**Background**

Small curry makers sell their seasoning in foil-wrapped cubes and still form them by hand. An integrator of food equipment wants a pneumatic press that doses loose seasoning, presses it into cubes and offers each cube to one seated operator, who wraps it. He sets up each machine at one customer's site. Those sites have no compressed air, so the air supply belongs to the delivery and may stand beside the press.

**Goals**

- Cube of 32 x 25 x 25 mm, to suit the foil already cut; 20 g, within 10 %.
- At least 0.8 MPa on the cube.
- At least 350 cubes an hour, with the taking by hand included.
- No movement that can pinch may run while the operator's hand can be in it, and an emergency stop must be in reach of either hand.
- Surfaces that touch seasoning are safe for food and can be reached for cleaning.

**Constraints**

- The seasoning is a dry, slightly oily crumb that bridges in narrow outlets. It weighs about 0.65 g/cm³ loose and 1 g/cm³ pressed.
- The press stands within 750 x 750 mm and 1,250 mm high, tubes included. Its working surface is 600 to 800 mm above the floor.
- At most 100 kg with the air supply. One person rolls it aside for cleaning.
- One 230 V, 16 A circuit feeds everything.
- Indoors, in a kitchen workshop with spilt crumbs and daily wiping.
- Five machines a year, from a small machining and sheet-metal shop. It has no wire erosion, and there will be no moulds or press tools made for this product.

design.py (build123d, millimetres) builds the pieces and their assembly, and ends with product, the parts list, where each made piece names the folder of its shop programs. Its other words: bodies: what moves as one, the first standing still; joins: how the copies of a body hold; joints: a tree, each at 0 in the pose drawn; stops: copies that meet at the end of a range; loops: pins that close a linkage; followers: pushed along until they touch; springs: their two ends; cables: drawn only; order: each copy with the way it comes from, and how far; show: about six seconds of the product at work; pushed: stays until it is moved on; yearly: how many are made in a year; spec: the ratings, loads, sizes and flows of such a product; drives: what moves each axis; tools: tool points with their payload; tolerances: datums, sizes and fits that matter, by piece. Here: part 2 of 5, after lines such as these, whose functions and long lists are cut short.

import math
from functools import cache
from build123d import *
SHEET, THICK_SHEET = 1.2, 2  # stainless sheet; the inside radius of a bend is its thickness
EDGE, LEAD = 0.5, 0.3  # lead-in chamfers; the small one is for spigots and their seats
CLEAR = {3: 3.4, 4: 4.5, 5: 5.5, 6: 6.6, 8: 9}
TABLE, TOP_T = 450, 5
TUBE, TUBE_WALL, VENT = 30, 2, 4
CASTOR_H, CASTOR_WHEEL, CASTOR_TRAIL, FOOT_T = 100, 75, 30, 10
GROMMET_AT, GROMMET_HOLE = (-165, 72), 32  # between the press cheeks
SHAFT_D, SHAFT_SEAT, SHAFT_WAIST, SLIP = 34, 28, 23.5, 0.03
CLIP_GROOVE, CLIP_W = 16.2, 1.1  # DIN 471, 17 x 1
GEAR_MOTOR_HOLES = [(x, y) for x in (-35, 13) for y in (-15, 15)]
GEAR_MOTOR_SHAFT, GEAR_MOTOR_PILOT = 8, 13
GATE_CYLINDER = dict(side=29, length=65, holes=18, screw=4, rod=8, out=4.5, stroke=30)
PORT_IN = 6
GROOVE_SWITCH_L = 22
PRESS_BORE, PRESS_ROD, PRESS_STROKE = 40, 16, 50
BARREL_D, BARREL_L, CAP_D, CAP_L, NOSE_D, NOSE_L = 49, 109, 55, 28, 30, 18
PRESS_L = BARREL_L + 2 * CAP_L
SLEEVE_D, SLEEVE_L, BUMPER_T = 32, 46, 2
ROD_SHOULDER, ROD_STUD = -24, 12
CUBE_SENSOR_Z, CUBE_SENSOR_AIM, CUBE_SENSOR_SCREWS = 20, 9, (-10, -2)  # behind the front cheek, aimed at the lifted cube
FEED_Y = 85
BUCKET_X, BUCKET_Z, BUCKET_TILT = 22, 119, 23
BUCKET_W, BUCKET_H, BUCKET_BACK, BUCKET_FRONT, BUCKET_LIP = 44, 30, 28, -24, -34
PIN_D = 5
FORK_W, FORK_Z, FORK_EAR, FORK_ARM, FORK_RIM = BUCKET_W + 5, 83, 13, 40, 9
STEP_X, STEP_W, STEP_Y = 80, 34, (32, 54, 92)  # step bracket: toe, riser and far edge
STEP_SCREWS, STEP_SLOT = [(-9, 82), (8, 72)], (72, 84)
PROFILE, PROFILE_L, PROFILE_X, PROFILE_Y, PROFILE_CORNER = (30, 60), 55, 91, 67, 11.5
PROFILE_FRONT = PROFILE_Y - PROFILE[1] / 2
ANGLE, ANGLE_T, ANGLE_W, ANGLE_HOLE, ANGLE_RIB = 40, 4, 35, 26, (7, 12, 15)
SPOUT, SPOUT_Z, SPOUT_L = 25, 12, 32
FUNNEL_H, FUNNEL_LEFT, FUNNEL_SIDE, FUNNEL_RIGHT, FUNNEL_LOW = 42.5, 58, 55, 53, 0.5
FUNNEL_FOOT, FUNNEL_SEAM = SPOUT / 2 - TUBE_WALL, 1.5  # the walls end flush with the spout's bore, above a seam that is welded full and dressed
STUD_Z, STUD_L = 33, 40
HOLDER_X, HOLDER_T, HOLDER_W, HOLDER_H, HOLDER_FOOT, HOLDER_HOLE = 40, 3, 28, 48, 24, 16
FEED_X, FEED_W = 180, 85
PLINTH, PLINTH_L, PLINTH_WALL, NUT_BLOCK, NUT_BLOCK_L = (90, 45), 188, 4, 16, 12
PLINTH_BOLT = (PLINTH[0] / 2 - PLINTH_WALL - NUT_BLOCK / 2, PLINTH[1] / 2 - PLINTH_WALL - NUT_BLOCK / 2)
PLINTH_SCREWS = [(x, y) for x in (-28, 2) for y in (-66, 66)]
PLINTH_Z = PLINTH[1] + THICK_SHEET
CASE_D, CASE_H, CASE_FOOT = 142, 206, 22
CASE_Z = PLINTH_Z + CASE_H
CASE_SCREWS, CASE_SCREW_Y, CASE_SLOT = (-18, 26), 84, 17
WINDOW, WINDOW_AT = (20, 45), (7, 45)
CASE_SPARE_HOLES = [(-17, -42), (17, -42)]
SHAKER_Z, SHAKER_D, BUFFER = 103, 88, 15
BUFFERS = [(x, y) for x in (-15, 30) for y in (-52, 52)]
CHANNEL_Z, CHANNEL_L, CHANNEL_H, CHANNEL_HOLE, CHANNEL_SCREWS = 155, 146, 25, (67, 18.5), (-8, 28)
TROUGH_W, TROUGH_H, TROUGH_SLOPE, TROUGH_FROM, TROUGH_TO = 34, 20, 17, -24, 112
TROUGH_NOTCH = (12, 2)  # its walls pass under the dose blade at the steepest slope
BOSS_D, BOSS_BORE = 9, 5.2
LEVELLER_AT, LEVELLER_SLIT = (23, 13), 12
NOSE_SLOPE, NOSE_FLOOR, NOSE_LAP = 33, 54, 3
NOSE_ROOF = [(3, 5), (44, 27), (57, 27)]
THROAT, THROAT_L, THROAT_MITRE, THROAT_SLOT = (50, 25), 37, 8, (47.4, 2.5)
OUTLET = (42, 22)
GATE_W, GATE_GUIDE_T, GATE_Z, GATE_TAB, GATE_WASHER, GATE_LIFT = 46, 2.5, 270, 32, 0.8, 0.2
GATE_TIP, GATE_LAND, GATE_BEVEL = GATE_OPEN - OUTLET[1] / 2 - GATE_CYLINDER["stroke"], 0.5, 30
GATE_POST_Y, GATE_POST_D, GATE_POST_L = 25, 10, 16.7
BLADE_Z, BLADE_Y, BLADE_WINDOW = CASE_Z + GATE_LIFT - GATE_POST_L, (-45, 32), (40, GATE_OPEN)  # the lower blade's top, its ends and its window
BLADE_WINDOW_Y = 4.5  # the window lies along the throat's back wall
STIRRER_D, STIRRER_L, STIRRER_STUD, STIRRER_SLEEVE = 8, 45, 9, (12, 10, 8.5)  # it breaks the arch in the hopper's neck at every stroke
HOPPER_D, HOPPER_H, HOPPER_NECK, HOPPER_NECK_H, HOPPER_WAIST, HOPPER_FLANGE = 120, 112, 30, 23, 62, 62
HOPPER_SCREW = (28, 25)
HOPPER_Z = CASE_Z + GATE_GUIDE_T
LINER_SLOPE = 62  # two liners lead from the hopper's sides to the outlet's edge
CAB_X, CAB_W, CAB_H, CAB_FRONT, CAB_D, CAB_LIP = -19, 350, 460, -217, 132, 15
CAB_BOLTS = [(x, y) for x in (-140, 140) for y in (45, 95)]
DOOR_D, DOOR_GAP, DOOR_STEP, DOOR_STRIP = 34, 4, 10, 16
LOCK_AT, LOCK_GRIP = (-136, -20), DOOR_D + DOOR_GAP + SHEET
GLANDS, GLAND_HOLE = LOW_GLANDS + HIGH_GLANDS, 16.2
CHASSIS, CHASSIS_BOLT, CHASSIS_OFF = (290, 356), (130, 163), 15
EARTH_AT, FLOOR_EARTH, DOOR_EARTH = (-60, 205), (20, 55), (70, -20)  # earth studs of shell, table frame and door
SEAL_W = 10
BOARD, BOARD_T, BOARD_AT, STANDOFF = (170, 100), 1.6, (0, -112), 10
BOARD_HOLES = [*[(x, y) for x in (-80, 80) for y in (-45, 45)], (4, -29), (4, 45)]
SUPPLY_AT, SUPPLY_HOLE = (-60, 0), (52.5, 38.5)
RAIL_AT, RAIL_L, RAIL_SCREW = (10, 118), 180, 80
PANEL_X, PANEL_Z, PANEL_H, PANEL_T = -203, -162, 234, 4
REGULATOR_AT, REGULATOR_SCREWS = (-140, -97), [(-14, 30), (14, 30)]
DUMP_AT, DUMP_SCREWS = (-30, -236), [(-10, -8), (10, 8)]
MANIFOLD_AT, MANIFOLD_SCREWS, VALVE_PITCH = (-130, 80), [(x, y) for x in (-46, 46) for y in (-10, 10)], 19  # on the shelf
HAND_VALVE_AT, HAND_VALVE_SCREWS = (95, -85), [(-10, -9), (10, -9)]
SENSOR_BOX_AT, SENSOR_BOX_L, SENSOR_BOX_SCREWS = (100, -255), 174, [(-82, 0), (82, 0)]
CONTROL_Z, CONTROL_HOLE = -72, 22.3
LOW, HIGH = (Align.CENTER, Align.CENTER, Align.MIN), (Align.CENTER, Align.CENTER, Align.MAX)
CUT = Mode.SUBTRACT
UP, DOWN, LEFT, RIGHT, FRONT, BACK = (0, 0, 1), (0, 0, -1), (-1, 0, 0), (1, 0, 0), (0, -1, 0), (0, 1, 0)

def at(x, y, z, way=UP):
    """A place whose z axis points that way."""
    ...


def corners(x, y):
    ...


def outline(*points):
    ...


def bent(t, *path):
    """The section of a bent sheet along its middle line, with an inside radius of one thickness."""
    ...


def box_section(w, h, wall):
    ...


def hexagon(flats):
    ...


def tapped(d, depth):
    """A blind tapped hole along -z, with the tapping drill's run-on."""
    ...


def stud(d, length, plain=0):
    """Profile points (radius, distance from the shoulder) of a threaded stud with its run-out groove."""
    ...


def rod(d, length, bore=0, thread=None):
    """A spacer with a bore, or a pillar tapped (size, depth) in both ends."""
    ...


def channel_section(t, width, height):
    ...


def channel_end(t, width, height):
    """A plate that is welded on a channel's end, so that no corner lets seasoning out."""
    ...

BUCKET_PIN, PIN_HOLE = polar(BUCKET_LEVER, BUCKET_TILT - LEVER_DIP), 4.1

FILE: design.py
def make_bucket():
    t = THICK_SHEET
    with BuildPart() as bucket:
        extrude(Plane.YZ.offset(BUCKET_FRONT) * Pos(0, -BUCKET_H / 2) * channel_section(t, BUCKET_W, BUCKET_H), BUCKET_BACK - t - BUCKET_FRONT, dir=RIGHT)
        with Locations(((BUCKET_FRONT + BUCKET_LIP) / 2, 0, -BUCKET_H / 2)):
            Box(BUCKET_FRONT - BUCKET_LIP, BUCKET_W - 4 * t, t, align=LOW)
        with Locations(at(0, 0, 0, FRONT)):
            Hole(PIN_HOLE / 2)
        with Locations(at(BUCKET_PIN[0], 0, BUCKET_PIN[1], BACK)):
            Cylinder(PIN_HOLE / 2, BUCKET_W, align=LOW, mode=CUT)
    return bucket.part


def make_bucket_end():
    return channel_end(THICK_SHEET, BUCKET_W, BUCKET_H)


FORK_HOLE = 6  # for a polymer bush
FORK_SCREWS = [(STEP_X + x - BUCKET_X, y - FEED_Y) for x, y in STEP_SCREWS]


def make_bucket_fork():
    t, half, rise = THICK_SHEET, (FORK_W - THICK_SHEET) / 2, BUCKET_Z - FORK_Z
    with BuildPart() as fork:
        extrude(Plane.YZ.offset(-FORK_EAR / 2) * bent(t, (-half, FORK_RIM), (-half, t / 2), (half, t / 2), (half, FORK_RIM)), FORK_ARM + FORK_EAR / 2, dir=RIGHT)
        with Locations((FORK_ARM, 0, 0)):
            Box(STEP_X + STEP_W / 2 - BUCKET_X - FORK_ARM, FORK_W - 4 * t, t, align=(Align.MIN, Align.CENTER, Align.MIN))
        for s in (-1, 1):
            with BuildSketch(Plane.XZ.offset(s * half)) as ear:
                with Locations((0, FORK_RIM)):
                    Rectangle(FORK_EAR, rise + 8 - FORK_RIM, align=(Align.CENTER, Align.MIN))
                fillet(ear.vertices().group_by(Axis.Y)[-1], 3)
                with Locations((0, rise)):
                    Circle(FORK_HOLE / 2, mode=CUT)
            extrude(amount=t / 2, both=True)
        with Locations(*FORK_SCREWS):
            Hole(CLEAR[5] / 2)
    return fork.part


STEP_H = FORK_Z + THICK_SHEET - PROFILE_L
STEP_BOLT = (PROFILE_X - PROFILE_CORNER, PROFILE_FRONT + PROFILE[0] / 2 - PROFILE_CORNER)


def make_step_bracket():
    t, (toe, riser, far) = THICK_SHEET, [y - STEP_Y[1] for y in STEP_Y]
    with BuildPart() as step:
        extrude(Plane.YZ * bent(t, (toe, t / 2), (riser + t / 2, t / 2), (riser + t / 2, STEP_H + t / 2), (far, STEP_H + t / 2)), STEP_W / 2, both=True)
        with BuildSketch():
            with Locations((STEP_BOLT[0] - STEP_X, STEP_BOLT[1] - STEP_Y[1])):
                SlotOverall(20, CLEAR[5])
            with Locations(*[(x, sum(STEP_SLOT) / 2 - STEP_Y[1]) for x, _ in STEP_SCREWS]):
                SlotCenterToCenter(STEP_SLOT[1] - STEP_SLOT[0], CLEAR[5], rotation=90)
        extrude(amount=STEP_H + t, mode=CUT)
    return step.part


T_SLOT = [(4.1, 0), (4.1, 2.2), (7.25, 2.2), (7.25, 6.2), (4.45, 9)]  # half width and depth, slot 8
PROFILE_TAP = 14


def profile_section():
    w, d = PROFILE[0] / 2, PROFILE[1] / 2
    groove = outline(*[(x, -y) for x, y in T_SLOT], *[(-x, -y) for x, y in T_SLOT[::-1]])
    with BuildSketch() as sketch:
        RectangleRounded(*PROFILE, 2)
        with Locations(Location((0, d), 0), Location((0, -d), 180), *[Location((s * w, y), -90 * s) for s in (-1, 1) for y in (-w, w)]):
            add(groove, mode=CUT)
        Rectangle(PROFILE[0] - 6, 10, mode=CUT)
        with Locations((0, -w), (0, w)):
            Circle(2.5, mode=CUT)
        with Locations(*corners(PROFILE_CORNER, w + PROFILE_CORNER)):
            Circle(2.1, mode=CUT)
    return sketch.sketch


def make_profile_post():
    with BuildPart() as post:
        extrude(profile_section(), PROFILE_L)
        with Locations((0, PROFILE[0] / 2)):
            Cylinder(3, PROFILE_TAP, align=LOW, mode=CUT)  # M6
        with Locations((STEP_BOLT[0] - PROFILE_X, STEP_BOLT[1] - PROFILE_Y, PROFILE_L)):
            Cylinder(2.5, PROFILE_TAP, align=HIGH, mode=CUT)  # M5
    return post.part


ANGLE_LEG = [(ANGLE, 0), (ANGLE, ANGLE_T), (ANGLE_RIB[2], ANGLE_T), (ANGLE_RIB[1], ANGLE_RIB[0])]  # each leg steps up toward the root
ANGLE_SECTION = [(0, 0), *ANGLE_LEG, (ANGLE_RIB[0], ANGLE_RIB[0]), *[(z, y) for y, z in ANGLE_LEG[::-1]]]


def make_post_angle():
    with BuildPart() as angle:
        extrude(Plane.YZ * outline(*ANGLE_SECTION), ANGLE_W / 2, both=True)
        with Locations((0, ANGLE_HOLE, 0)):
            Hole(CLEAR[5] / 2)
        with Locations(at(0, 0, ANGLE_HOLE, FRONT)):
            Hole(CLEAR[6] / 2)
    return angle.part


def funnel_wall(reach, left, right, part=1):
    """A flat wall that leans out from the spout to that reach; left and right: its rim's ends. part: how much of it stands."""
    foot, slant = FUNNEL_FOOT, part * math.hypot(reach - FUNNEL_FOOT, FUNNEL_H)
    with BuildPart() as wall:
        extrude(outline((-foot, 0), (foot, 0), (foot + part * (right - foot), slant), (-foot - part * (left - foot), slant)), THICK_SHEET, dir=DOWN)
    return wall.part


def make_funnel_front():
    return funnel_wall(FUNNEL_SIDE, FUNNEL_RIGHT, FUNNEL_LEFT)


def make_funnel_back():
    return funnel_wall(FUNNEL_SIDE, FUNNEL_LEFT, FUNNEL_RIGHT)


def make_funnel_slide():
    return funnel_wall(FUNNEL_LEFT, FUNNEL_SIDE, FUNNEL_SIDE)


def make_funnel_lip():
    return funnel_wall(FUNNEL_RIGHT, FUNNEL_SIDE, FUNNEL_SIDE, FUNNEL_LOW)


def make_funnel_spout():
    with BuildPart() as spout:
        extrude(box_section(SPOUT, SPOUT, TUBE_WALL), SPOUT_L)
    return spout.part


def make_funnel_holder():
    t = HOLDER_T
    with BuildPart() as holder:
        extrude(Plane.XZ * bent(t, (t / 2, HOLDER_H), (t / 2, t / 2), (HOLDER_FOOT, t / 2)), HOLDER_W / 2, both=True)
        with Locations((HOLDER_HOLE, 0)):
            Hole(CLEAR[5] / 2)
        with BuildSketch(Plane.YZ):
            with Locations((0, HOLDER_H)):
                SlotCenterToCenter(2 * (HOLDER_H - STUD_Z + 3), 8.4, rotation=90)  # sets the spout's height
        extrude(amount=t, mode=CUT)
    return holder.part


# ---------------------------------------------------------------- feeder

CASE_BOLTS = [(x, s * CASE_SCREW_Y) for x in CASE_SCREWS for s in (-1, 1)]


def make_plinth():
    with BuildPart() as plinth:
        extrude(Plane.XZ * box_section(*PLINTH, PLINTH_WALL), PLINTH_L / 2, both=True)
        with Locations(*PLINTH_SCREWS):
            Cylinder(CLEAR[6] / 2, PLINTH[1], align=HIGH, mode=CUT)
        with Locations(*CASE_BOLTS, *BUFFERS):
            Cylinder(2, PLINTH[1], align=LOW, mode=CUT)  # M4
    return plinth.part


def make_nut_block():
    with BuildPart() as block:
        Box(NUT_BLOCK, NUT_BLOCK, NUT_BLOCK_L, align=HIGH)
        Hole(4)  # M8
    return block.part


PLINTH_END_BOLTS = [(-PLINTH_BOLT[0], PLINTH_BOLT[1]), (PLINTH_BOLT[0], -PLINTH_BOLT[1])]


def make_plinth_end():
    with BuildPart() as end:
        with BuildSketch():
            RectangleRounded(PLINTH[0], PLINTH[1] - 1, PLINTH_WALL)
            with Locations(*PLINTH_END_BOLTS):
                Circle(CLEAR[8] / 2, mode=CUT)
        extrude(amount=THICK_SHEET)
    return end.part


def make_plinth_cover():
    with BuildPart() as cover:
        with BuildSketch():
            RectangleRounded(PLINTH[0] + 4, PLINTH_L + 8, 2)
            with Locations(*CASE_BOLTS, *BUFFERS):
                Circle(CLEAR[4] / 2, mode=CUT)
        extrude(amount=THICK_SHEET)
    return cover.part


def foot_slots(y):
    with BuildSketch() as sketch:
        with Locations(*[(x - CASE_SLOT / 2, y) for x in CASE_SCREWS]):
            SlotCenterToCenter(CASE_SLOT, CLEAR[4])
    return sketch.sketch


def make_feeder_front():
    t, y, x, z = THICK_SHEET, CASE_D / 2, FEED_W / 2, CASE_H - THICK_SHEET / 2
    with BuildPart() as front:
        extrude(Plane.YZ * bent(t, (-y - CASE_FOOT, t / 2), (t / 2 - y, t / 2), (t / 2 - y, z), (y - t, z)), x, both=True)
        extrude(Plane.XZ * bent(t, (-x - 14, z - 12), (-x - 2, z), (x + 2, z), (x + 10, z - 8)), y - 20, both=True)  # eaves over the open sides
        extrude(foot_slots(-CASE_SCREW_Y), t, mode=CUT)
        with BuildSketch(Plane.XZ):
            with Locations(WINDOW_AT):
                RectangleRounded(*WINDOW, 4)
            with Locations((29, 85), (29, 158)):
                Circle(2)
        extrude(amount=y, mode=CUT)
        with BuildSketch(Plane.XY.offset(CASE_H)):
            RectangleRounded(*OUTLET, 2)
            with Locations(*corners(*HOPPER_SCREW), *CASE_SPARE_HOLES):
                Circle(CLEAR[4] / 2)
            with Locations((0, GATE_POST_Y + GATE_CYLINDER["stroke"] / 2)):
                SlotCenterToCenter(GATE_CYLINDER["stroke"], GATE_POST_D + 4, rotation=90)
        extrude(amount=-t, mode=CUT)
    return front.part


GATE_SCREWS = corners(GATE_CYLINDER["holes"] / 2, GATE_CYLINDER["holes"] / 2)


def make_feeder_back():
    t, y, z = THICK_SHEET, CASE_D / 2, GATE_Z - PLINTH_Z
    with BuildPart() as back:
        extrude(Plane.YZ * bent(t, (y + CASE_FOOT, t / 2), (y - t / 2, t / 2), (y - t / 2, CASE_H)), FEED_W / 2, both=True)
        with BuildSketch(Plane.XZ.offset(-y)):
            with Locations((0, z - 5)):
                RectangleRounded(GATE_CYLINDER["side"] + 3, 42, 3)  # lug for the gate cylinder
            with Locations((0, z)):
                Circle(GATE_CYLINDER["rod"] / 2 + 1, mode=CUT)
                with Locations(*GATE_SCREWS):
                    Circle(CLEAR[4] / 2, mode=CUT)
        extrude(amount=t)
        with BuildSketch(Plane.XZ.offset(-y)):
            with Locations((0, BLADE_Z - SHEET / 2 - PLINTH_Z)):
                SlotOverall(GATE_W + 4, 4)  # the dose blade is drawn out here for washing
        extrude(amount=t, mode=CUT)
        extrude(foot_slots(CASE_SCREW_Y), t, mode=CUT)
    return back.part


THROAT_SLOT_Z = BLADE_Z + 0.4 - THROAT_SLOT[1] / 2 - (CASE_Z - THICK_SHEET)  # the slots' upper edges scrape the dose blade


def make_throat():  # its mouth opens toward the trough's outlet
    with BuildPart() as throat:
        extrude(box_section(*THROAT, SHEET), THROAT_L + THROAT[0] / 2, dir=DOWN)
        split(bisect_by=Plane((0, 0, -THROAT_L), z_dir=(-math.tan(math.radians(THROAT_MITRE)), 0, 1)), keep=Keep.TOP)
        with BuildSketch(Plane.XZ):
            with Locations((0, THROAT_SLOT_Z)):
                SlotOverall(*THROAT_SLOT)
        extrude(amount=THROAT[1], both=True, mode=CUT)
    return throat.part


def make_trough_channel():
    t, half = THICK_SHEET, (TROUGH_W + THICK_SHEET) / 2
    with BuildPart() as channel:
        extrude(Plane.YZ * bent(t, (-half, CHANNEL_H), (-half, t / 2), (half, t / 2), (half, CHANNEL_H)), CHANNEL_L / 2, both=True)
        fillet(channel.edges().filter_by(Axis.Y).group_by(Axis.Z)[-1], 3)
        with Locations(*[at(s * CHANNEL_HOLE[0], 0, CHANNEL_HOLE[1], FRONT) for s in (-1, 1)]):
            Hole(CLEAR[5] / 2)
        with Locations(*[(x, 0) for x in CHANNEL_SCREWS]):
            Hole(CLEAR[5] / 2)
    return channel.part


def make_trough():
    with BuildPart() as trough:
        extrude(Plane.YZ.offset(TROUGH_FROM) * channel_section(SHEET, TROUGH_W, TROUGH_H), TROUGH_TO - SHEET - TROUGH_FROM, dir=RIGHT)
        with Locations(at(LEVELLER_AT[0], 0, LEVELLER_AT[1], FRONT)):
            Cylinder(CLEAR[4] / 2, TROUGH_W, align=LOW, mode=CUT)
        with Locations((TROUGH_TO, 0, TROUGH_H)):
            Box(TROUGH_NOTCH[0], TROUGH_W, TROUGH_NOTCH[1], align=(Align.MAX, Align.CENTER, Align.MAX), mode=CUT)
    return trough.part


def make_trough_end():
    return channel_end(SHEET, TROUGH_W, TROUGH_H)


def make_trough_boss():
    return rod(BOSS_D, TROUGH_W, BOSS_BORE)


def make_leveller():
    t, y = SHEET, TROUGH_W / 2 - SHEET
    with BuildPart() as leveller:
        extrude(bent(t, (-6, t / 2 - y), (9, t / 2 - y), (9, y - 1)), 7, both=True)
        with Locations((5, 0, t + LEVELLER_SLIT - LEVELLER_AT[1])):
            Box(10, TROUGH_W, 10, align=(Align.MIN, Align.CENTER, Align.MAX), mode=CUT)  # the seasoning passes here
        with Locations(at(0, 0, 0, FRONT)):
            Hole(CLEAR[4] / 2)
    return leveller.part


def make_trough_nose():
    t, half = SHEET, (TROUGH_W + SHEET) / 2
    side = outline((0, 4), (NOSE_FLOOR, 4), (NOSE_ROOF[2][0] + 6, 22), *[(x, z + t) for x, z in NOSE_ROOF[::-1]], (0, 5))
    with BuildPart() as nose:
        extrude(Plane.YZ * bent(t, (-half, 4), (-half, t / 2), (half, t / 2), (half, 4)), NOSE_FLOOR, dir=RIGHT)
        for s in (-1, 1):
            extrude(Plane.XZ.offset(s * half) * side, t / 2, both=True)
    return nose.part


def make_nose_hood():
    with BuildPart() as hood:
        (x0, z0), (x1, z1), _ = NOSE_ROOF
        extrude(Plane.XZ * bent(SHEET, (x0 + 0.3 * (x1 - x0), z0 + 0.3 * (z1 - z0)), *NOSE_ROOF[1:]), TROUGH_W / 2, both=True)
    return hood.part


def make_gate_guide():  # a strip on each side of the slide; the way between them is open at both ends, so nothing packs in it
    inner = GATE_W / 2 + 0.3
    with BuildPart() as guide:
        with BuildSketch():
            with Locations((inner, 0)):
                Rectangle(FEED_W / 2 - inner, HOPPER_FLANGE, align=(Align.MIN, Align.CENTER))
            with Locations(*corners(*HOPPER_SCREW)[1:3]):
                Circle(CLEAR[4] / 2, mode=CUT)
        extrude(amount=GATE_GUIDE_T)
    return guide.part


GATE_END = CASE_D / 2 - GATE_CYLINDER["out"] - GATE_CYLINDER["stroke"] - GATE_WASHER
GATE_RISE = GATE_Z - CASE_Z - GATE_LIFT


def gate_slide_bent():
    t = THICK_SHEET
    with BuildPart() as slide:
        extrude(Plane.YZ * bent(t, (0, t / 2), (GATE_END - t / 2, t / 2), (GATE_END - t / 2, GATE_RISE + 5)), GATE_TAB / 2, both=True)
        with Locations((0, GATE_TIP)):
            Box(GATE_W, GATE_END - 4 * t - GATE_TIP, t, align=(Align.CENTER, Align.MIN, Align.MIN))
        with Locations(at(0, 0, GATE_RISE, BACK)):
            Hole(CLEAR[4] / 2)
    return slide.part


def make_gate_slide():  # the upper blade; its blunt bevel lifts the crumbs out of its way
    with BuildPart() as slide:
        add(gate_slide_bent())
        with Locations(Location((0, GATE_TIP, GATE_LAND), (GATE_BEVEL, 0, 0))):
            Box(GATE_W, 8, THICK_SHEET, align=LOW, mode=CUT)
    return slide.part


GATE_POST_TAP = 9


def make_gate_post():
    with BuildPart() as post:
        Cylinder(GATE_POST_D / 2, GATE_POST_L, align=HIGH)
        chamfer(post.edges().filter_by(GeomType.CIRCLE), EDGE)
        with Locations(at(0, 0, -GATE_POST_L, DOWN)):
            add(tapped(4, GATE_POST_TAP), mode=CUT)
    return post.part


def make_dose_blade():  # it shuts the throat while the slide is open, and drops the dose through its window when the slide is shut
    with BuildPart() as blade:
        with BuildSketch():
            with Locations((0, sum(BLADE_Y) / 2)):
                RectangleRounded(GATE_W, BLADE_Y[1] - BLADE_Y[0], 3)
            with Locations((0, BLADE_WINDOW_Y)):
                RectangleRounded(*BLADE_WINDOW, 2, mode=CUT)
            with Locations((0, GATE_POST_Y)):
                Circle(CLEAR[4] / 2, mode=CUT)
        extrude(amount=SHEET)
    return blade.part


STIRRER_POINT, STIRRER_TOMMY = 2, (3, 4)


def make_stirrer():  # its stud holds the slide on the piston rod
    r = STIRRER_D / 2
    with BuildPart() as stirrer:
        revolve(Plane.XZ * outline((0, -STIRRER_L), (r - STIRRER_POINT, -STIRRER_L), (r, STIRRER_POINT - STIRRER_L), (r, 0), *stud(4, STIRRER_STUD)), Axis.Z)
        with Locations(at(0, 0, -STIRRER_TOMMY[1], RIGHT)):
            Hole(STIRRER_TOMMY[0] / 2)  # for a tommy bar
    return stirrer.part


def make_stirrer_sleeve():
    return rod(*STIRRER_SLEEVE)


def make_hopper_wall():
    t = SHEET
    neck, mouth = (HOPPER_NECK - t) / 2, (HOPPER_D - t) / 2
    with BuildPart() as wall:
        extrude(Plane.YZ * bent(t, (HOPPER_FLANGE / 2, t / 2), (neck, t / 2), (neck, HOPPER_NECK_H), (mouth, HOPPER_WAIST), (mouth, HOPPER_H)), FEED_W / 2 - t, both=True)
        with Locations(*[(s * HOPPER_SCREW[0], HOPPER_SCREW[1]) for s in (-1, 1)]):
            Cylinder(CLEAR[4] / 2, t, align=LOW, mode=CUT)
    return wall.part


def make_hopper_back():
    with BuildPart() as back:
        add(make_hopper_wall())
        with Locations(at(0, 0, GATE_Z - HOPPER_Z, BACK)):
            Hole(STIRRER_SLEEVE[2] / 2)
    return back.part


LINER_FOOT = OUTLET[0] / 2 + SHEET * math.sin(math.radians(LINER_SLOPE))


def make_hopper_liner():  # its x runs up the slope, and its underside meets the walls
    neck, sine = HOPPER_NECK / 2 - SHEET, math.sin(math.radians(LINER_SLOPE))
    length = (FEED_W / 2 - SHEET - LINER_FOOT) / math.cos(math.radians(LINER_SLOPE))
    flare, knee = (HOPPER_D - HOPPER_NECK) / 2 / (HOPPER_WAIST - HOPPER_NECK_H), HOPPER_NECK_H + 0.4
    half = [(0, neck), (knee / sine, neck), (length, neck + flare * (length * sine - knee))]
    with BuildPart() as liner:
        extrude(outline(*[(x, -y) for x, y in half], *half[::-1]), SHEET, dir=UP)
    return liner.part


def make_hopper_side():
    half = [(HOPPER_NECK / 2, 0), (HOPPER_NECK / 2, HOPPER_NECK_H - 0.3), (HOPPER_D / 2, HOPPER_WAIST - 0.3), (HOPPER_D / 2, HOPPER_H)]
    with BuildPart() as side:
        extrude(outline(*half, *[(-y, z) for y, z in half[::-1]]), SHEET, dir=UP)
    return side.part


# ---------------------------------------------------------------- cabinet

def make_cabinet_shell():
    t, x, y = SHEET, (CAB_W - SHEET) / 2, CAB_D - SHEET / 2
    lip = CAB_W / 2 - CAB_LIP
    with BuildPart() as shell:
        extrude(bent(t, (-lip, t / 2), (-x, t / 2), (-x, y), (x, y), (x, t / 2), (lip, t / 2)), CAB_H / 2 - t, both=True)
        with BuildSketch(Plane.XZ.offset(-CAB_D)):
            with Locations(*GLANDS):
                Circle(GLAND_HOLE / 2)
            with Locations(*corners(*CHASSIS_BOLT), EARTH_AT):
                Circle(CLEAR[6] / 2)
        extrude(amount=t, mode=CUT)
    return shell.part


def cabinet_end(holes=()):
    t = SHEET
    with BuildPart() as end:
        extrude(Plane.YZ * bent(t, (t / 2, CAB_LIP), (t / 2, t / 2), (CAB_D, t / 2)), CAB_W / 2 - CAB_LIP - 0.3, both=True)
        with Locations((0, 2 * t, 0)):
            Box(CAB_W, CAB_D - 2 * t, t, align=(Align.CENTER, Align.MIN, Align.MIN))
        for hole in holes:
            with Locations(hole):
                Hole(CLEAR[6] / 2)
    return end.part


def make_cabinet_roof():
    return cabinet_end()


def make_cabinet_floor():
    return cabinet_end([*CAB_BOLTS, FLOOR_EARTH])


DOOR_H = CAB_H - 4


def make_cabinet_door():  # the slits at its corners are welded shut and dressed; drawn as bent
    t, x, z = SHEET, (CAB_W - SHEET) / 2, (DOOR_H - SHEET) / 2
    step = x - DOOR_STRIP
    with BuildPart() as door:
        extrude(bent(t, (-x, DOOR_D), (-x, t / 2), (step, t / 2), (step, DOOR_STEP + t / 2), (x, DOOR_STEP + t / 2), (x, DOOR_D)), DOOR_H / 2 - 2 * t, both=True)
        extrude(Plane.YZ.offset(1.5 * t - x) * bent(t, (DOOR_D, -z), (t / 2, -z), (t / 2, z), (DOOR_D, z)), x + step - 3 * t, dir=RIGHT)
        with Locations(*[(step - 1.5 * t, DOOR_STEP, s * z) for s in (-1, 1)]):
            Box(DOOR_STRIP + 2 * t, DOOR_D - DOOR_STEP, t, align=(Align.MIN, Align.MIN, Align.CENTER))  # covers the ends of the stepped strip
        with BuildSketch(Plane.XZ):
            with Locations(LOCK_AT):
                Circle(CONTROL_HOLE / 2)
            with Locations(DOOR_EARTH):
                Circle(CLEAR[6] / 2)
        extrude(amount=-t, mode=CUT)
    return door.part


def make_door_frame():  # the flat face that presses the seal
    with BuildPart() as frame:
        with BuildSketch():
            Rectangle(CAB_W - 2 * SHEET, DOOR_H - 2 * SHEET)
            Rectangle(CAB_W - 2 * CAB_LIP, CAB_H - 2 * CAB_LIP, mode=CUT)
        extrude(amount=SHEET)
    return frame.part


BOARD_POSTS = [(BOARD_AT[0] + x, BOARD_AT[1] + y) for x, y in BOARD_HOLES]
SUPPLY_SCREWS = [(SUPPLY_AT[0] + x, SUPPLY_AT[1] + y) for x, y in corners(*SUPPLY_HOLE)]
RAIL_SCREWS = [(RAIL_AT[0] + s * RAIL_SCREW, RAIL_AT[1]) for s in (-1, 1)]


def make_chassis_plate():
    with BuildPart() as plate:
        with BuildSketch():
            RectangleRounded(*CHASSIS, 5)
            with Locations(*corners(*CHASSIS_BOLT)):
                Circle(CLEAR[6] / 2, mode=CUT)
            with Locations(*SUPPLY_SCREWS, *BOARD_POSTS):
                Circle(CLEAR[3] / 2, mode=CUT)
            with Locations(*RAIL_SCREWS):
                Circle(CLEAR[4] / 2, mode=CUT)
        extrude(amount=THICK_SHEET)
    return plate.part


def make_control_board():
    with BuildPart() as board:
        with BuildSketch():
            Rectangle(*BOARD)
            with Locations(*BOARD_HOLES):
                Circle(1.6, mode=CUT)
        extrude(amount=BOARD_T)
    return board.part


# ---------------------------------------------------------------- standard parts

HEX_KEY = {3: 2, 4: 2.5, 5: 3, 6: 4, 8: 5}
SPANNER = {3: 5.5, 4: 7, 5: 8, 6: 10, 8: 13, 10: 16, 12: 18}
HEADS = {"ISO7380": {3: (5.7, 1.65), 4: (7.6, 2.2), 5: (9.5, 2.75), 6: (10.5, 3.3), 8: (14, 4.4)},
         "ISO4762": {3: (5.5, 3), 4: (7, 4), 5: (8.5, 5), 6: (10, 6), 8: (13, 8)},
         "ISO7045": {3: (5.6, 2.4), 4: (8, 3.1)}, "ISO4017": {6: (10, 4), 8: (13, 5.3), 10: (16, 6.4)}, "ISO10642": {4: (8.96, 2.48)}}
NUTS = {"ISO4032": {3: 2.4, 4: 3.2, 5: 4.7, 6: 5.2, 8: 6.8}, "ISO4035": {5: 2.7, 6: 3, 8: 4, 10: 5, 12: 6}, "ISO10511": {4: 5, 6: 7}}


@cache
def make_screw(kind, d, length):
    with BuildPart() as screw:
        Cylinder(d / 2, length, align=HIGH)
        chamfer(screw.edges().sort_by(Axis.Z)[0], min(0.12 * d, 0.6))
        wide, high = HEADS[kind][d] if kind in HEADS else (d, 0)
        if kind == "ISO4017":
            extrude(hexagon(wide), high)
            revolve(Plane.XZ * outline((0.46 * wide, high), (0.6 * wide, high), (0.6 * wide, high - 0.08 * wide)), Axis.Z, mode=CUT)
        elif kind == "ISO4762":
            Cylinder(wide / 2, high, align=LOW)
        elif kind == "ISO10642":
            Cone(d / 2, wide / 2, high, align=HIGH)
        elif high:
            with BuildSketch(Plane.XZ):
                with BuildLine():
                    Polyline((0.2 * wide, high), (0, high), (0, 0), (wide / 2, 0), (wide / 2, 0.15 * high))
                    ThreePointArc((wide / 2, 0.15 * high), (0.38 * wide, 0.66 * high), (0.2 * wide, high))
                make_face()
            revolve(axis=Axis.Z)
        top = 0 if kind == "ISO10642" else high
        if kind == "ISO7045":
            with Locations((0, 0, top)):
                Box(d, 0.2 * d, high, mode=CUT)
                Box(0.2 * d, d, high, mode=CUT)
        elif kind != "ISO4017":
            extrude(Plane.XY.offset(top) * hexagon(HEX_KEY[d] + {"ISO4762": 0.2 * d, "ISO4026": -0.5}.get(kind, 0)), -0.4 * d, mode=CUT)
    return screw.part


@cache
def make_nut(d, flats, high):
    with BuildPart() as nut:
        extrude(hexagon(flats), high)
        revolve(Plane.XZ * outline((d / 2, 0), (flats / 2, 0), (0.6 * flats, 0.06 * flats), (0.6 * flats, high - 0.06 * flats), (flats / 2, high), (d / 2, high)), Axis.Z, mode=Mode.INTERSECT)
    return nut.part


@cache
def make_ring(bore, outer, high):
    with BuildPart() as ring:
        Cylinder(outer / 2, high, align=LOW)
        Hole(bore / 2)
    return ring.part


def make_dowel(d, length):
    with BuildPart() as dowel:
        Cylinder(d / 2, length, align=LOW)
        chamfer(dowel.edges().filter_by(GeomType.CIRCLE), 0.1 * d)
    return dowel.part


def make_lock_nut(d, flats, high):
    steel = NUTS["ISO4032"][d]
    with BuildPart() as nut:
        add(make_nut(d, flats, steel))
        with Locations((0, 0, steel)):
            Cone(0.47 * flats, 0.4 * flats, high - steel, align=LOW)
        Hole(d / 2)
    return nut.part


def make_grommet():
    r = GROMMET_HOLE / 2
    with BuildPart() as grommet:
        revolve(Plane.XZ * outline((r - 3, 2), (r + 2, 2), (r + 3, 0), (r, 0), (r, -TOP_T), (r + 3, -TOP_T), (r + 2, -TOP_T - 2), (r - 3, -TOP_T - 2)), Axis.Z)
    return grommet.part


def make_wing_nut():
    with BuildPart() as nut:
        Cone(5, 4, 6.5, align=LOW)
        for s in (-1, 1):
            extrude(Plane.XZ * outline((s * 3, 2), (s * 4.6, 2.3), (s * 12.5, 11.5), (s * 8.5, 13), (s * 3, 6.5)), 1, both=True)
        Hole(2.5)
    return nut.part


def make_shoulder_screw(length):
    with BuildPart() as screw:
        Cylinder(2, 8, align=HIGH)
        Cylinder(PIN_D / 2 - 0.01, length, align=LOW)
        with Locations((0, 0, length)):
            Cylinder(4.5, 4, align=LOW)
        extrude(Plane.XY.offset(length + 4) * hexagon(2.5), -2.5, mode=CUT)
    return screw.part


def make_flanged_bush(bore, seat, length, flange):
    with BuildPart() as bush:
        Cylinder(seat / 2, length - 1, align=HIGH)
        chamfer(bush.edges().sort_by(Axis.Z)[0], 0.3)
        Cylinder(flange / 2, 1, align=LOW)
        Hole(bore / 2)
    return bush.part


def make_circlip():
    inner = CLIP_GROOVE / 2
    with BuildPart() as clip:
        with BuildSketch():
            with Locations((0, 0.46)):
                Circle(inner + 1.84)
            with Locations((0, -inner - 1)):
                RectangleRounded(10, 4.5, 1)
            Circle(inner, mode=CUT)
            Rectangle(3.3, 2 * inner, align=(Align.CENTER, Align.MAX), mode=CUT)
        extrude(amount=1)
    return clip.part


def make_slot_nut():
    with BuildPart() as nut:
        half = [(4.35, -6.4), (6.75, -4), (6.75, 0), (3.9, 0), (3.9, 1.2)]
        extrude(Plane.YZ.offset(-8) * outline(*half, *[(-y, z) for y, z in half[::-1]]), 22, dir=RIGHT)
        Hole(3)
    return nut.part


def make_standoff():
    with BuildPart() as standoff:
        extrude(hexagon(5.5), STANDOFF)
        Cylinder(1.5, 6, align=HIGH)
        with Locations((0, 0, STANDOFF)):
            Cylinder(1.5, 7, align=HIGH, mode=CUT)
    return standoff.part


def make_gland():
    with BuildPart() as gland:
        Cylinder(8, 8, align=HIGH)
        extrude(hexagon(19), 3.5)
        revolve(Plane.XZ * outline((0, 3.5), (7.6, 3.5), (7.6, 5.5), (10.6, 5.5), (10.6, 19), (7.6, 25), (0, 25)), Axis.Z)
        Hole(4)
    return gland.part


def make_buffer_plate(stud_length):
    with BuildPart() as plate:
        Cylinder(BUFFER / 2 - 0.3, 1.5, align=LOW)
        if stud_length:
            Cylinder(2, stud_length, align=HIGH)
            chamfer(plate.edges().sort_by(Axis.Z)[0], 0.48)
        else:
            Cylinder(3.1, 5, align=LOW)
            Cylinder(2, 4, align=LOW, mode=CUT)
    return plate.part


def make_buffer_rubber():
    with BuildPart() as rubber:
        with Locations((0, 0, BUFFER / 2)):
            Cylinder(BUFFER / 2, BUFFER - 3)
        with Locations((0, 0, BUFFER)):
            Cylinder(3.12, 5.02, align=HIGH, mode=CUT)
    return rubber.part


def make_buffer_head():
    with BuildPart() as head:
        with Locations(at(0, 0, BUFFER, DOWN)):
            add(make_buffer_plate(0))
    return head.part


def make_castor_head():
    with BuildPart() as head:
        Cylinder(22, 5, align=HIGH)
        fillet(head.edges().sort_by(Axis.Z)[-1], 2.5)
        Cylinder(6, 9.9, align=HIGH)
        Cylinder(5, 25, align=LOW)
    return head.part


CASTOR_AXLE = (CASTOR_TRAIL, 0, CASTOR_WHEEL / 2 - CASTOR_H)


def make_castor_fork():
    x, _, z = CASTOR_AXLE
    with BuildPart() as fork:
        with BuildSketch(Plane.XY.offset(-5)):
            Circle(22)
            Rectangle(31, 34)
            Circle(6.1, mode=CUT)
        extrude(amount=-2.5)
        for s in (-1, 1):
            extrude(Plane.XZ.offset(s * 15.75) * outline((-15.5, -6), (15.5, -6), (x + 11, z), (x + 5, z - 10), (x - 8, z - 8)), 1.25, both=True)
        extrude(Plane.XZ * outline((14, -22), (45, -20), (79.5, -26), (79.5, -23), (45, -17), (14, -19)), 14.5, both=True)  # brake pedal
        with Locations(at(*CASTOR_AXLE, FRONT)):
            Cylinder(4, 40)
    return fork.part


def make_castor_wheel():
    with BuildPart() as wheel:
        with Locations(at(*CASTOR_AXLE, FRONT)):
            Cylinder(CASTOR_WHEEL / 2, 25)
            fillet(wheel.edges().filter_by(GeomType.CIRCLE), 5)
            Cylinder(28, 25, mode=CUT)
            Cylinder(28, 12.5)
            Cylinder(9, 28.6)
            Hole(4.02)
    return wheel.part


# ---------------------------------------------------------------- cylinders, motors and sensors

G18, G38 = 9.728, 16.662  # G1/8 and G3/8 port threads


CAP_SPIGOT = 8


def make_press_cap():
    with BuildPart() as cap:
        Cylinder(CAP_D / 2, CAP_L, align=LOW)
        chamfer(cap.edges().filter_by(GeomType.CIRCLE), 1.5)
        Cylinder(NOSE_D / 2, NOSE_L, align=HIGH)
        chamfer(cap.edges().sort_by(Axis.Z)[0], 1.5)
        with Locations((CAP_D / 2 + 3, 0, CAP_L / 2 - 2), (-CAP_D / 2 - 3, 0, CAP_L / 2 - 2)):
            Box(10, CAP_D, 18, mode=CUT)  # spanner flats
        with Locations((0, 0, CAP_L)):
            Cylinder(PRESS_BORE / 2, CAP_SPIGOT, align=LOW)  # screws into the barrel
        Hole(PRESS_ROD / 2 + 0.03)
        with Locations(at(CAP_D / 2 - 2, 0, 11, RIGHT)):
            Cylinder(G18 / 2, 8, align=HIGH, mode=CUT)
    return cap.part


def make_press_barrel():
    return make_ring(PRESS_BORE, BARREL_D, BARREL_L)


SLEEVE_Z = PRESS_L + NOSE_L + PRESS_STROKE
PISTON_L = 34


def make_press_rod():
    with BuildPart() as piston:
        with Locations((0, 0, ROD_SHOULDER)):
            Cylinder(PRESS_ROD / 2, SLEEVE_Z + 20 - ROD_SHOULDER, align=LOW)
            Cylinder(6, ROD_STUD, align=HIGH)
        with Locations((0, 0, SLEEVE_Z + 20)):
            Cylinder(6, SLEEVE_L - 11, align=LOW)
        with Locations((0, 0, CAP_L + BARREL_L - CAP_SPIGOT)):
            Cylinder(PRESS_BORE / 2 - 0.03, PISTON_L, align=HIGH)
        for z in (4, 15, 26):  # grooves of the two seals and the magnet
            with Locations((0, 0, CAP_L + BARREL_L - CAP_SPIGOT - PISTON_L + z)):
                add(make_ring(PRESS_BORE - 6, PRESS_BORE, 4), mode=CUT)
    return piston.part


def make_stroke_sleeve():
    with BuildPart() as sleeve:
        with Locations((0, 0, SLEEVE_L)):
            Cylinder(SLEEVE_D / 2, SLEEVE_L - BUMPER_T, align=HIGH)
        chamfer(sleeve.edges().filter_by(GeomType.CIRCLE), 1)
        with Locations((0, 0, SLEEVE_L)):
            with PolarLocations(SLEEVE_D / 2 + 1, 4, 45):
                Box(6, SLEEVE_D, 9, align=HIGH, mode=CUT)
        Hole(6)
        Cylinder(PRESS_ROD / 2 + 0.1, 24, align=LOW, mode=CUT)
    return sleeve.part


def make_band_switch():
    r = BARREL_D / 2
    with BuildPart() as switch:
        with Locations((r + 5.5, 0, 12)):
            Box(10, 9, 28)
        with Locations((r + 13, 0, 11)):
            Box(10, 12, 11)
        with Locations(at(r + 14, 0, 11, FRONT)):
            Hole(2)
        with Locations((r + 5, 4.5, 21)):
            Sphere(1.8)  # lamp
    return switch.part


def make_cable_tie():
    with BuildPart() as tie:
        add(make_ring(BARREL_D, BARREL_D + 2.4, 3.6))
        with Locations((BARREL_D / 2 + 3, 0, 1.8)):
            Box(5, 6, 6)
        with BuildLine() as tail:
            ThreePointArc((-5, 24.8, 1.8), (-2, 42, 40), (-2, 49, 67))
        with BuildSketch(Plane(tail.line @ 0, z_dir=tail.line % 0)):
            Circle(0.6)
        sweep(path=tail.line)
    return tie.part


def compact_body(side, length, holes, screw, rod, out, stroke):
    """The rear face lies on z = 0, the ports face -y."""
    cap, half = 2 * PORT_IN, side / 2
    with BuildPart() as body:
        with BuildSketch():
            RectangleRounded(side, side, 0.1 * side)
            with PolarLocations(half - 2, 3, 0, 270):
                Rectangle(4, 5.2, mode=CUT)  # grooves for reed switches
        extrude(amount=length)
        with Locations(*corners(holes / 2, holes / 2)):
            Hole(0.41 * screw)
            with Locations((0, 0, screw), (0, 0, length - screw)):
                Cylinder(screw / 2, 2 * screw, mode=CUT)
        with Locations(*[at(0, -half, z, FRONT) for z in (PORT_IN, length - PORT_IN)]):
            Cylinder(2.5, 4.5, align=HIGH, mode=CUT)
        with Locations((0, 0, cap)):
            Cylinder(rod / 2 + 0.05, length, align=LOW, mode=CUT)
    return body.part


def compact_rod(size, thread=0, depth=0, male=0):
    tip = size["length"] + size["out"]
    with BuildPart() as piston:
        with Locations((0, 0, tip)):
            Cylinder(size["rod"] / 2, tip - 2 * PORT_IN, align=HIGH)
            if male:
                Cylinder(thread / 2, male, align=LOW)
            else:
                Cylinder(thread / 2, depth, align=HIGH, mode=CUT)
    return piston.part


def make_groove_switch():
    with BuildPart() as switch:
        Box(4, 5.2, GROOVE_SWITCH_L, align=(Align.MAX, Align.CENTER, Align.MIN))
    return switch.part


def throttle_stem(thread, d):
    """Origin at the port; d is the banjo's diameter and length."""
    with BuildPart() as stem:
        Cylinder(thread / 2, 0.4 * d, align=HIGH)
        extrude(hexagon(0.85 * d), 0.2 * d)
        Cylinder(0.3 * d, 1.2 * d, align=LOW)
        extrude(Plane.XY.offset(1.2 * d) * hexagon(0.85 * d), 0.45 * d)
        Cylinder(0.16 * d, 2.6 * d, align=LOW)
        extrude(Plane.XY.offset(1.85 * d) * hexagon(0.6 * d), 0.2 * d)  # lock nut
        with Locations((0, 0, 2.4 * d)):
            Cylinder(0.3 * d, 0.35 * d, align=LOW)
    return stem.part


def throttle_body(d):
    """The tube leaves along +x."""
    with BuildPart() as body:
        with Locations((0, 0, 0.7 * d)):
            Cylinder(d / 2, d)
        with Locations(at(0, 0, 0.7 * d, RIGHT)):
            Cylinder(0.44 * d, 1.6 * d, align=LOW)
        with Locations(at(1.6 * d, 0, 0.7 * d, RIGHT)):
            Cylinder(3.05, 0.8 * d, align=HIGH, mode=CUT)
        Hole(0.3 * d)
    return body.part


BIG_THROTTLE, SMALL_THROTTLE = 15, 10

def make_gear_motor():
    with BuildPart() as motor:
        with Locations((-11, 0, 0)):
            Box(58, 40, 33, align=HIGH)
        fillet(motor.edges().filter_by(Axis.Z), 3)
        Cylinder((GEAR_MOTOR_PILOT - SLIP) / 2, 3, align=LOW)
        chamfer(motor.edges().sort_by(Axis.Z)[-1], LEAD)
        with Locations(at(-40, 0, -16.5, LEFT)):
            Cylinder(15.75, 52, align=LOW)
            Cylinder(6.3, 54.4, align=LOW)
        with Locations((-96, -10.4, -16.5), (-96, 10.4, -16.5)):
            Box(8, 0.5, 2.8)
        Hole(GEAR_MOTOR_SHAFT / 2 + 0.05)
        with Locations(*GEAR_MOTOR_HOLES):
            Cylinder(2, 6, align=HIGH, mode=CUT)
    return motor.part


def make_gear_motor_shaft():
    with BuildPart() as shaft:
        with Locations((0, 0, 15)):
            Cylinder(GEAR_MOTOR_SHAFT / 2 - 0.01, 48, align=HIGH)
        with Locations((7, 0, 15)):
            Box(8, 8, 12, align=HIGH, mode=CUT)
    return shaft.part


def make_shaker_case():
    """The shaft lies along x, the origin is in the middle of the feeder."""
    r, foot = SHAKER_D / 2, PLINTH_Z + BUFFER - SHAKER_Z
    with BuildPart() as case:
        with BuildSketch():
            with BuildLine():
                Polyline((70, r - 4), (70, r - 2), (48, r - 2), (48, r), (-22, r), (-36, 34), (-41, 34), (-43, 24), (-63, 23), (-63, 24), (-69, 24), (-70, 22),
                         (-70, 7), (-75, 6), (-75, 0), (87, 0), (87, 12))
                ThreePointArc((87, 12), (81, 27), (70, r - 4))
            make_face()
        revolve(axis=Axis.X)
        with BuildSketch(Plane.YZ.offset(67)):
            RectangleRounded(SHAKER_D - 4, SHAKER_D + 2, 12)
        extrude(amount=3)
        with Locations(at(48, 0, 0, RIGHT)):
            with PolarLocations(r, 8, 22.5):
                Box(5, 3, 20, align=LOW)  # ribs
        with Locations(at(-70, 0, 0, LEFT)):
            with PolarLocations(18, 3, 60):
                Cylinder(4, 2.5, align=LOW)  # screws of the end cover
        with Locations((10, 0, 0)):
            Box(52, 24, CHANNEL_Z - SHAKER_Z, align=LOW)
        for x in sorted({x for x, _ in BUFFERS}):
            with Locations((x, 0, foot)):
                Box(16, 120, 4, align=LOW)
        revolve(outline((-66, 0), (90, 0), (90, 4.05), (73, 4.05), (73, 20.5), (57, 20.5), (57, 4.05), (40, 4.05), (40, 20.5), (-14, 20.5), (-14, 4.05), (-66, 4.05)), Axis.X, mode=CUT)
        with Locations(*[(x, y, foot) for x, y in BUFFERS]):
            Cylinder(CLEAR[4] / 2, 4, align=LOW, mode=CUT)
        with Locations(*[(x, 0, CHANNEL_Z - SHAKER_Z) for x in CHANNEL_SCREWS]):
            Cylinder(2.5, 10, align=HIGH, mode=CUT)
    return case.part


def make_shaker_rotor():
    with BuildPart() as rotor:
        revolve(outline((-62, 0), (118, 0), (118, 3), (116, 4), (39.8, 4), (39.8, 20), (-13.8, 20), (-13.8, 4), (-62, 4)), Axis.X)
        with BuildSketch(Plane.YZ.offset(60)):  # the unbalanced weight, at the end away from the outlet so that the trough throws forward
            Circle(19)
            Rectangle(40, 20, align=(Align.CENTER, Align.MAX), mode=Mode.INTERSECT)
            Circle(7)
        extrude(amount=10)
        extrude(Plane.YZ.offset(88) * hexagon(13), 10)
    return rotor.part


def make_proximity_sensor():
    with BuildPart() as sensor:
        Cylinder(4, 50, align=HIGH)
    return sensor.part


CUBE_SENSOR_HEAD = Location((15, 6.5, 0), (0, 0, -CUBE_SENSOR_AIM))


def make_cube_sensor():
    with BuildPart() as sensor:
        with Locations((5, 1, 0)):
            Box(40, 2, 14)
        with Locations(CUBE_SENSOR_HEAD):
            Box(20, 9, 14)
            with Locations(at(10, 0.5, -3, RIGHT), at(10, 0.5, 3, RIGHT)):
                Cylinder(2.5, 1)  # lenses
        with Locations(*[at(x, 0, 0, BACK) for x in CUBE_SENSOR_SCREWS]):
            Hole(CLEAR[3] / 2)
    return sensor.part


# ---------------------------------------------------------------- air units; each lies on the panel or the shelf with z pointing away from it

def push_fitting(tube=8, length=14):
    with BuildPart() as fitting:
        extrude(hexagon(tube + 4), length - 8)
        Cylinder(tube / 2 + 1.5, length, align=LOW)
        with Locations((0, 0, length)):
            Cylinder(tube / 2 + 0.05, 8, align=HIGH, mode=CUT)
    return fitting.part


REGULATOR_OUT = 27


def make_filter_regulator():
    with BuildPart() as unit:
        with Locations((0, 10, 0)):
            Box(40, 56, 2, align=LOW)
        with Locations((0, 0, REGULATOR_OUT)):
            Box(40, 40, 40)
        Box(20, 30, REGULATOR_OUT, align=LOW)
        with Locations(at(0, 20, REGULATOR_OUT, BACK)):
            Cylinder(9, 12, align=LOW)
            with Locations((0, 0, 18)):
                Cylinder(9, 8, align=HIGH)
                Cylinder(10, 20, align=LOW)  # setting knob
        with Locations(at(0, -20, REGULATOR_OUT, FRONT)):
            Cylinder(17, 50, align=LOW)
            Cylinder(4, 62, align=LOW)  # drain
        with Locations(at(-20, 0, REGULATOR_OUT, LEFT), at(20, 0, REGULATOR_OUT, RIGHT)):
            add(push_fitting())
        with Locations((0, 0, REGULATOR_OUT + 20)):
            Cylinder(G18 / 2, 9, align=HIGH, mode=CUT)
        with Locations(*REGULATOR_SCREWS):
            Cylinder(CLEAR[4] / 2, 2, align=LOW, mode=CUT)
    return unit.part


def make_panel_gauge():
    with BuildPart() as gauge:
        Cylinder(G18 / 2, 8, align=HIGH)
        extrude(hexagon(12), 7)
        with Locations((0, 0, 7)):
            Cylinder(20, 25, align=LOW)
        fillet(gauge.edges().filter_by(GeomType.CIRCLE).group_by(SortBy.RADIUS)[-1], 2)
        with Locations((0, 0, 32)):
            Cylinder(17.5, 2, align=HIGH, mode=CUT)
    return gauge.part


def make_valve_coil():
    with BuildPart() as coil:
        Box(18, 38, 26, align=(Align.CENTER, Align.MIN, Align.MIN))
        fillet(coil.edges().filter_by(Axis.Y), 2)
        with Locations(at(0, 38, 13, BACK)):
            Cylinder(6, 6, align=LOW)
    return coil.part


VALVES = [(k - 1.5) * VALVE_PITCH for k in range(4)]
MANIFOLD_T, VALVE_H, VALVE_L, OUTLET_AT = 20, 27, 60, 9.5


def make_valve_manifold():
    with BuildPart() as manifold:
        Box(104, 58, MANIFOLD_T, align=LOW)
        for x in VALVES:
            with Locations((x, 0, MANIFOLD_T)):
                Box(18, VALVE_L, VALVE_H, align=LOW)
                with Locations((0, -OUTLET_AT, VALVE_H), (0, OUTLET_AT, VALVE_H)):
                    add(push_fitting(6))
        for s, way, tube in ((-1, LEFT, 6), (1, RIGHT, 8)):  # pilot air, working air
            with Locations(at(s * 52, 0, MANIFOLD_T / 2, way)):
                add(push_fitting(tube))
        with Locations(at(-52, -19, MANIFOLD_T / 2, LEFT), at(-52, 19, MANIFOLD_T / 2, LEFT)):
            Cone(6, 4, 16, align=LOW)  # silencers
        with Locations(*MANIFOLD_SCREWS):
            Hole(CLEAR[4] / 2)
    return manifold.part


def make_dump_valve():
    with BuildPart() as valve:
        Box(VALVE_H + 3, 44, 18, align=LOW)
        with Locations(at(-15, 0, 9, LEFT), at(15, 0, 9, RIGHT)):
            add(push_fitting())
        with Locations(at(-15, -14, 9, LEFT)):
            Cone(6, 4, 16, align=LOW)
        with Locations(*DUMP_SCREWS):
            Hole(CLEAR[4] / 2)
    return valve.part


def make_hand_valve():
    with BuildPart() as valve:
        Box(30, 28, 18, align=LOW)
        for s, way, tube in ((-1, LEFT, 8), (1, RIGHT, 10)):
            with Locations(at(s * 15, 0, 9, way)):
                add(push_fitting(tube))
        with Locations((0, 4, 18)):
            Cylinder(7, 6, align=LOW)
            Box(26, 5, 14, align=LOW)
        with Locations(*HAND_VALVE_SCREWS):
            Hole(CLEAR[4] / 2)
    return valve.part


BRANCH_PORTS = [Rot(0, 0, turn) * at(24, 0, 0, RIGHT) for turn in (180, 30, -30)]


def make_branch_piece():
    with BuildPart() as branch:
        with Locations(*BRANCH_PORTS):
            Cylinder(7, 24, align=HIGH)
        Sphere(8.5)
        for port, tube in zip(BRANCH_PORTS, (8, 6, 8)):
            with Locations(port):
                Cylinder(tube / 2 + 0.02, 24, align=HIGH, mode=CUT)
    return branch.part


SOCKETS = [(k - 5.5) * 12 for k in range(12)]


def make_sensor_box():
    with BuildPart() as box:
        Box(SENSOR_BOX_L, 30, 18, align=LOW)
        fillet(box.edges().filter_by(Axis.Z), 4)
        with Locations(*[(x, 0, 18) for x in SOCKETS]):
            Cylinder(5, 20, align=LOW)  # keyed M8 plugs in their sockets
        with Locations(*SENSOR_BOX_SCREWS):
            Hole(CLEAR[4] / 2)
    return box.part


# ---------------------------------------------------------------- cabinet fittings and electrics

def make_door_seal():
    with BuildPart() as seal:
        with BuildSketch():
            Rectangle(CAB_W - 6, CAB_H - 8)
            offset(amount=-SEAL_W, kind=Kind.INTERSECTION, mode=CUT)
        extrude(amount=1.5 * DOOR_GAP)  # the door squeezes it by a third
    return seal.part


def hinge_half(side):
    """Half a lift-off flag hinge; side -1 is the lower half with the pin."""
    with BuildPart() as half:
        with Locations((0, 0, side * 12.5)):
            Cylinder(5, 25)
        with Locations((-5, -side * 11, side * 12.5)):
            Box(2, 20, 25)
        if side < 0:
            Cylinder(3, 18, align=LOW)
        else:
            Cylinder(3.05, 20, align=LOW, mode=CUT)
    return half.part


def make_lock_barrel():
    with BuildPart() as barrel:
        Cylinder(14, 4, align=LOW)
        chamfer(barrel.edges().sort_by(Axis.Z)[-1], 1.5)
        Cylinder(11, 18, align=HIGH)
        Hole(7.05)
    return barrel.part


def make_lock_knob():  # it lies sunk in the barrel, where only a double-bit key turns it
    with BuildPart() as knob:
        with Locations((0, 0, -6)):
            Cylinder(7, LOCK_GRIP - 6, align=HIGH)
            Cylinder(2.5, 9, align=LOW)
            Box(9, 2, 6, align=LOW)
        with Locations((0, 0, -LOCK_GRIP)):
            Box(8, 8, 2.8, align=HIGH)
        with Locations(at(0, 0, -LOCK_GRIP - 2.8, DOWN)):
            Cylinder(2.5, 10, align=HIGH, mode=CUT)
    return knob.part


def make_lock_cam():
    with BuildPart() as cam:
        with BuildSketch():
            with Locations((-12, 0)):
                RectangleRounded(42, 18, 4)
            Rectangle(8.1, 8.1, mode=CUT)
        extrude(amount=-3)
        ramps = outline((-9, -3), (9, -3), (9, -2.4), (4.5, 0), (-4.5, 0), (-9, -2.4))  # they draw the door onto its seal
        extrude(Plane.YZ * ramps, 40, both=True, mode=Mode.INTERSECT)
    return cam.part


BUTTON_L = 47


def make_button_body(guarded):
    with BuildPart() as body:
        Cylinder(18 if guarded else 14.75, 20 if guarded else 11, align=LOW)  # the guard keeps off all but a finger
        fillet(body.edges().sort_by(Axis.Z)[-1], 1.2)
        Cylinder(11, 13, align=HIGH)
        with Locations((0, 0, -13)):
            Box(15, 15, BUTTON_L - 13, align=HIGH)
        with Locations((0, 0, 11)):
            Cylinder(9.2, 6, align=HIGH, mode=CUT)
            Cylinder(15, 10, align=LOW, mode=CUT)
    return body.part


def make_button_head(mushroom):
    with BuildPart() as head:
        with Locations((0, 0, 5)):
            Cylinder(9.1, 15 if mushroom else 7, align=LOW)
        if mushroom:
            with Locations((0, 0, 20)):
                Cylinder(20, 19, align=LOW)
            fillet(head.edges().sort_by(Axis.Z)[-1], 9)
    return head.part


MAIN_SWITCH_GLANDS = [at(x, -50, -32, FRONT) for x in (-15, 15)]


def make_main_switch():
    with BuildPart() as switch:
        Box(60, 60, 64, align=HIGH)
        fillet(switch.edges().filter_by(Axis.Z), 5)
        Cylinder(11, PANEL_T + 9, align=LOW)
        with Locations(*MAIN_SWITCH_GLANDS):
            Cylinder(10, 20, align=HIGH)
            Cylinder(4, 20, align=HIGH, mode=CUT)
    return switch.part


def make_main_switch_handle():
    with BuildPart() as handle:
        Box(48, 48, 5, align=LOW)
        fillet(handle.edges().filter_by(Axis.Z), 4)
        Cylinder(17, 15, align=LOW)
        with Locations((0, 0, 15)):
            Box(8, 32, 15, align=LOW)
        with Locations(at(0, -9, 23, RIGHT)):
            Hole(3.5)  # for a padlock
        Cylinder(11, 11, align=LOW, mode=CUT)
    return handle.part


def make_supply_cover():
    with BuildPart() as cover:
        with Locations((57, 0, 18)):
            Box(15, 72, 10, align=LOW)
        with Locations((56.5, 0, 18)):
            Box(14, 70, 9, align=LOW, mode=CUT)
        with Locations(*[at(64, (k - 3) * 9.5, 19.5, RIGHT) for k in range(7)]):
            Box(4, 4, 4, mode=CUT)  # only a wire passes here
    return cover.part


def make_power_supply():
    with BuildPart() as supply:
        Box(129, 97, 30, align=LOW)
        with Locations((58, 0, 18)):
            Box(17, 97, 12, align=LOW, mode=CUT)
        with Locations(*[(57, (k - 3) * 9.5, 18) for k in range(7)]):
            Cylinder(3.3, 3, align=LOW)  # terminals
        with Locations((-8, 0, 30)):
            with GridLocations(10, 40, 10, 2):
                Box(4, 30, 2, mode=CUT)
        with Locations(*corners(*SUPPLY_HOLE)):
            Cylinder(1.5, 4, align=LOW, mode=CUT)
    return supply.part


def make_ring_terminal():
    with BuildPart() as terminal:
        with BuildSketch():
            Circle(6)
            Rectangle(12, 5, align=(Align.MIN, Align.CENTER))
            Circle(3.2, mode=CUT)
        extrude(amount=0.8)
        with Locations(at(10, 0, 2.4, RIGHT)):
            Cylinder(2.6, 11, align=LOW)
    return terminal.part


def make_mains_plug():
    with BuildPart() as plug:
        revolve(outline((0, 0), (0, 5), (14, 7), (30, 18.5), (56, 18.5), (56, 0)), Axis.X)
        with Locations(*[at(56, y, 0, RIGHT) for y in (-9.5, 9.5)]):
            Cylinder(2.4, 19, align=LOW)
    return plug.part


def make_din_rail():
    with BuildPart() as rail:
        half = [(13.5, 0), (13.5, 6.5), (17.5, 6.5), (17.5, 7.5), (12.5, 7.5), (12.5, 1)]
        extrude(Plane.YZ * outline(*half, *[(-y, z) for y, z in half[::-1]]), RAIL_L / 2, both=True)
        with Locations((-RAIL_SCREW, 0), (RAIL_SCREW, 0)):
            Hole(CLEAR[4] / 2)
    return rail.part


def rail_unit(width, height, depth, poles):
    """A unit that clips on a 35 mm rail to EN 60715."""
    with BuildPart() as unit:
        half = [(15.5, 4.5), (height / 2, 4.5), (height / 2, 0.7 * depth), (height / 4, 0.7 * depth), (height / 4, depth)]
        clip = [(15.5, 6.5), (17.5, 6.5), (17.5, 7.5)]
        extrude(Plane.YZ * outline(*clip[::-1], *half, *[(-y, z) for y, z in half[::-1]], *[(-y, z) for y, z in clip]), width / 2, both=True)
        with Locations((0, 0, 0.7 * depth)):
            with GridLocations(width / poles, 0.75 * height, poles, 2):
                Cylinder(2, 6, mode=CUT)
    return unit.part
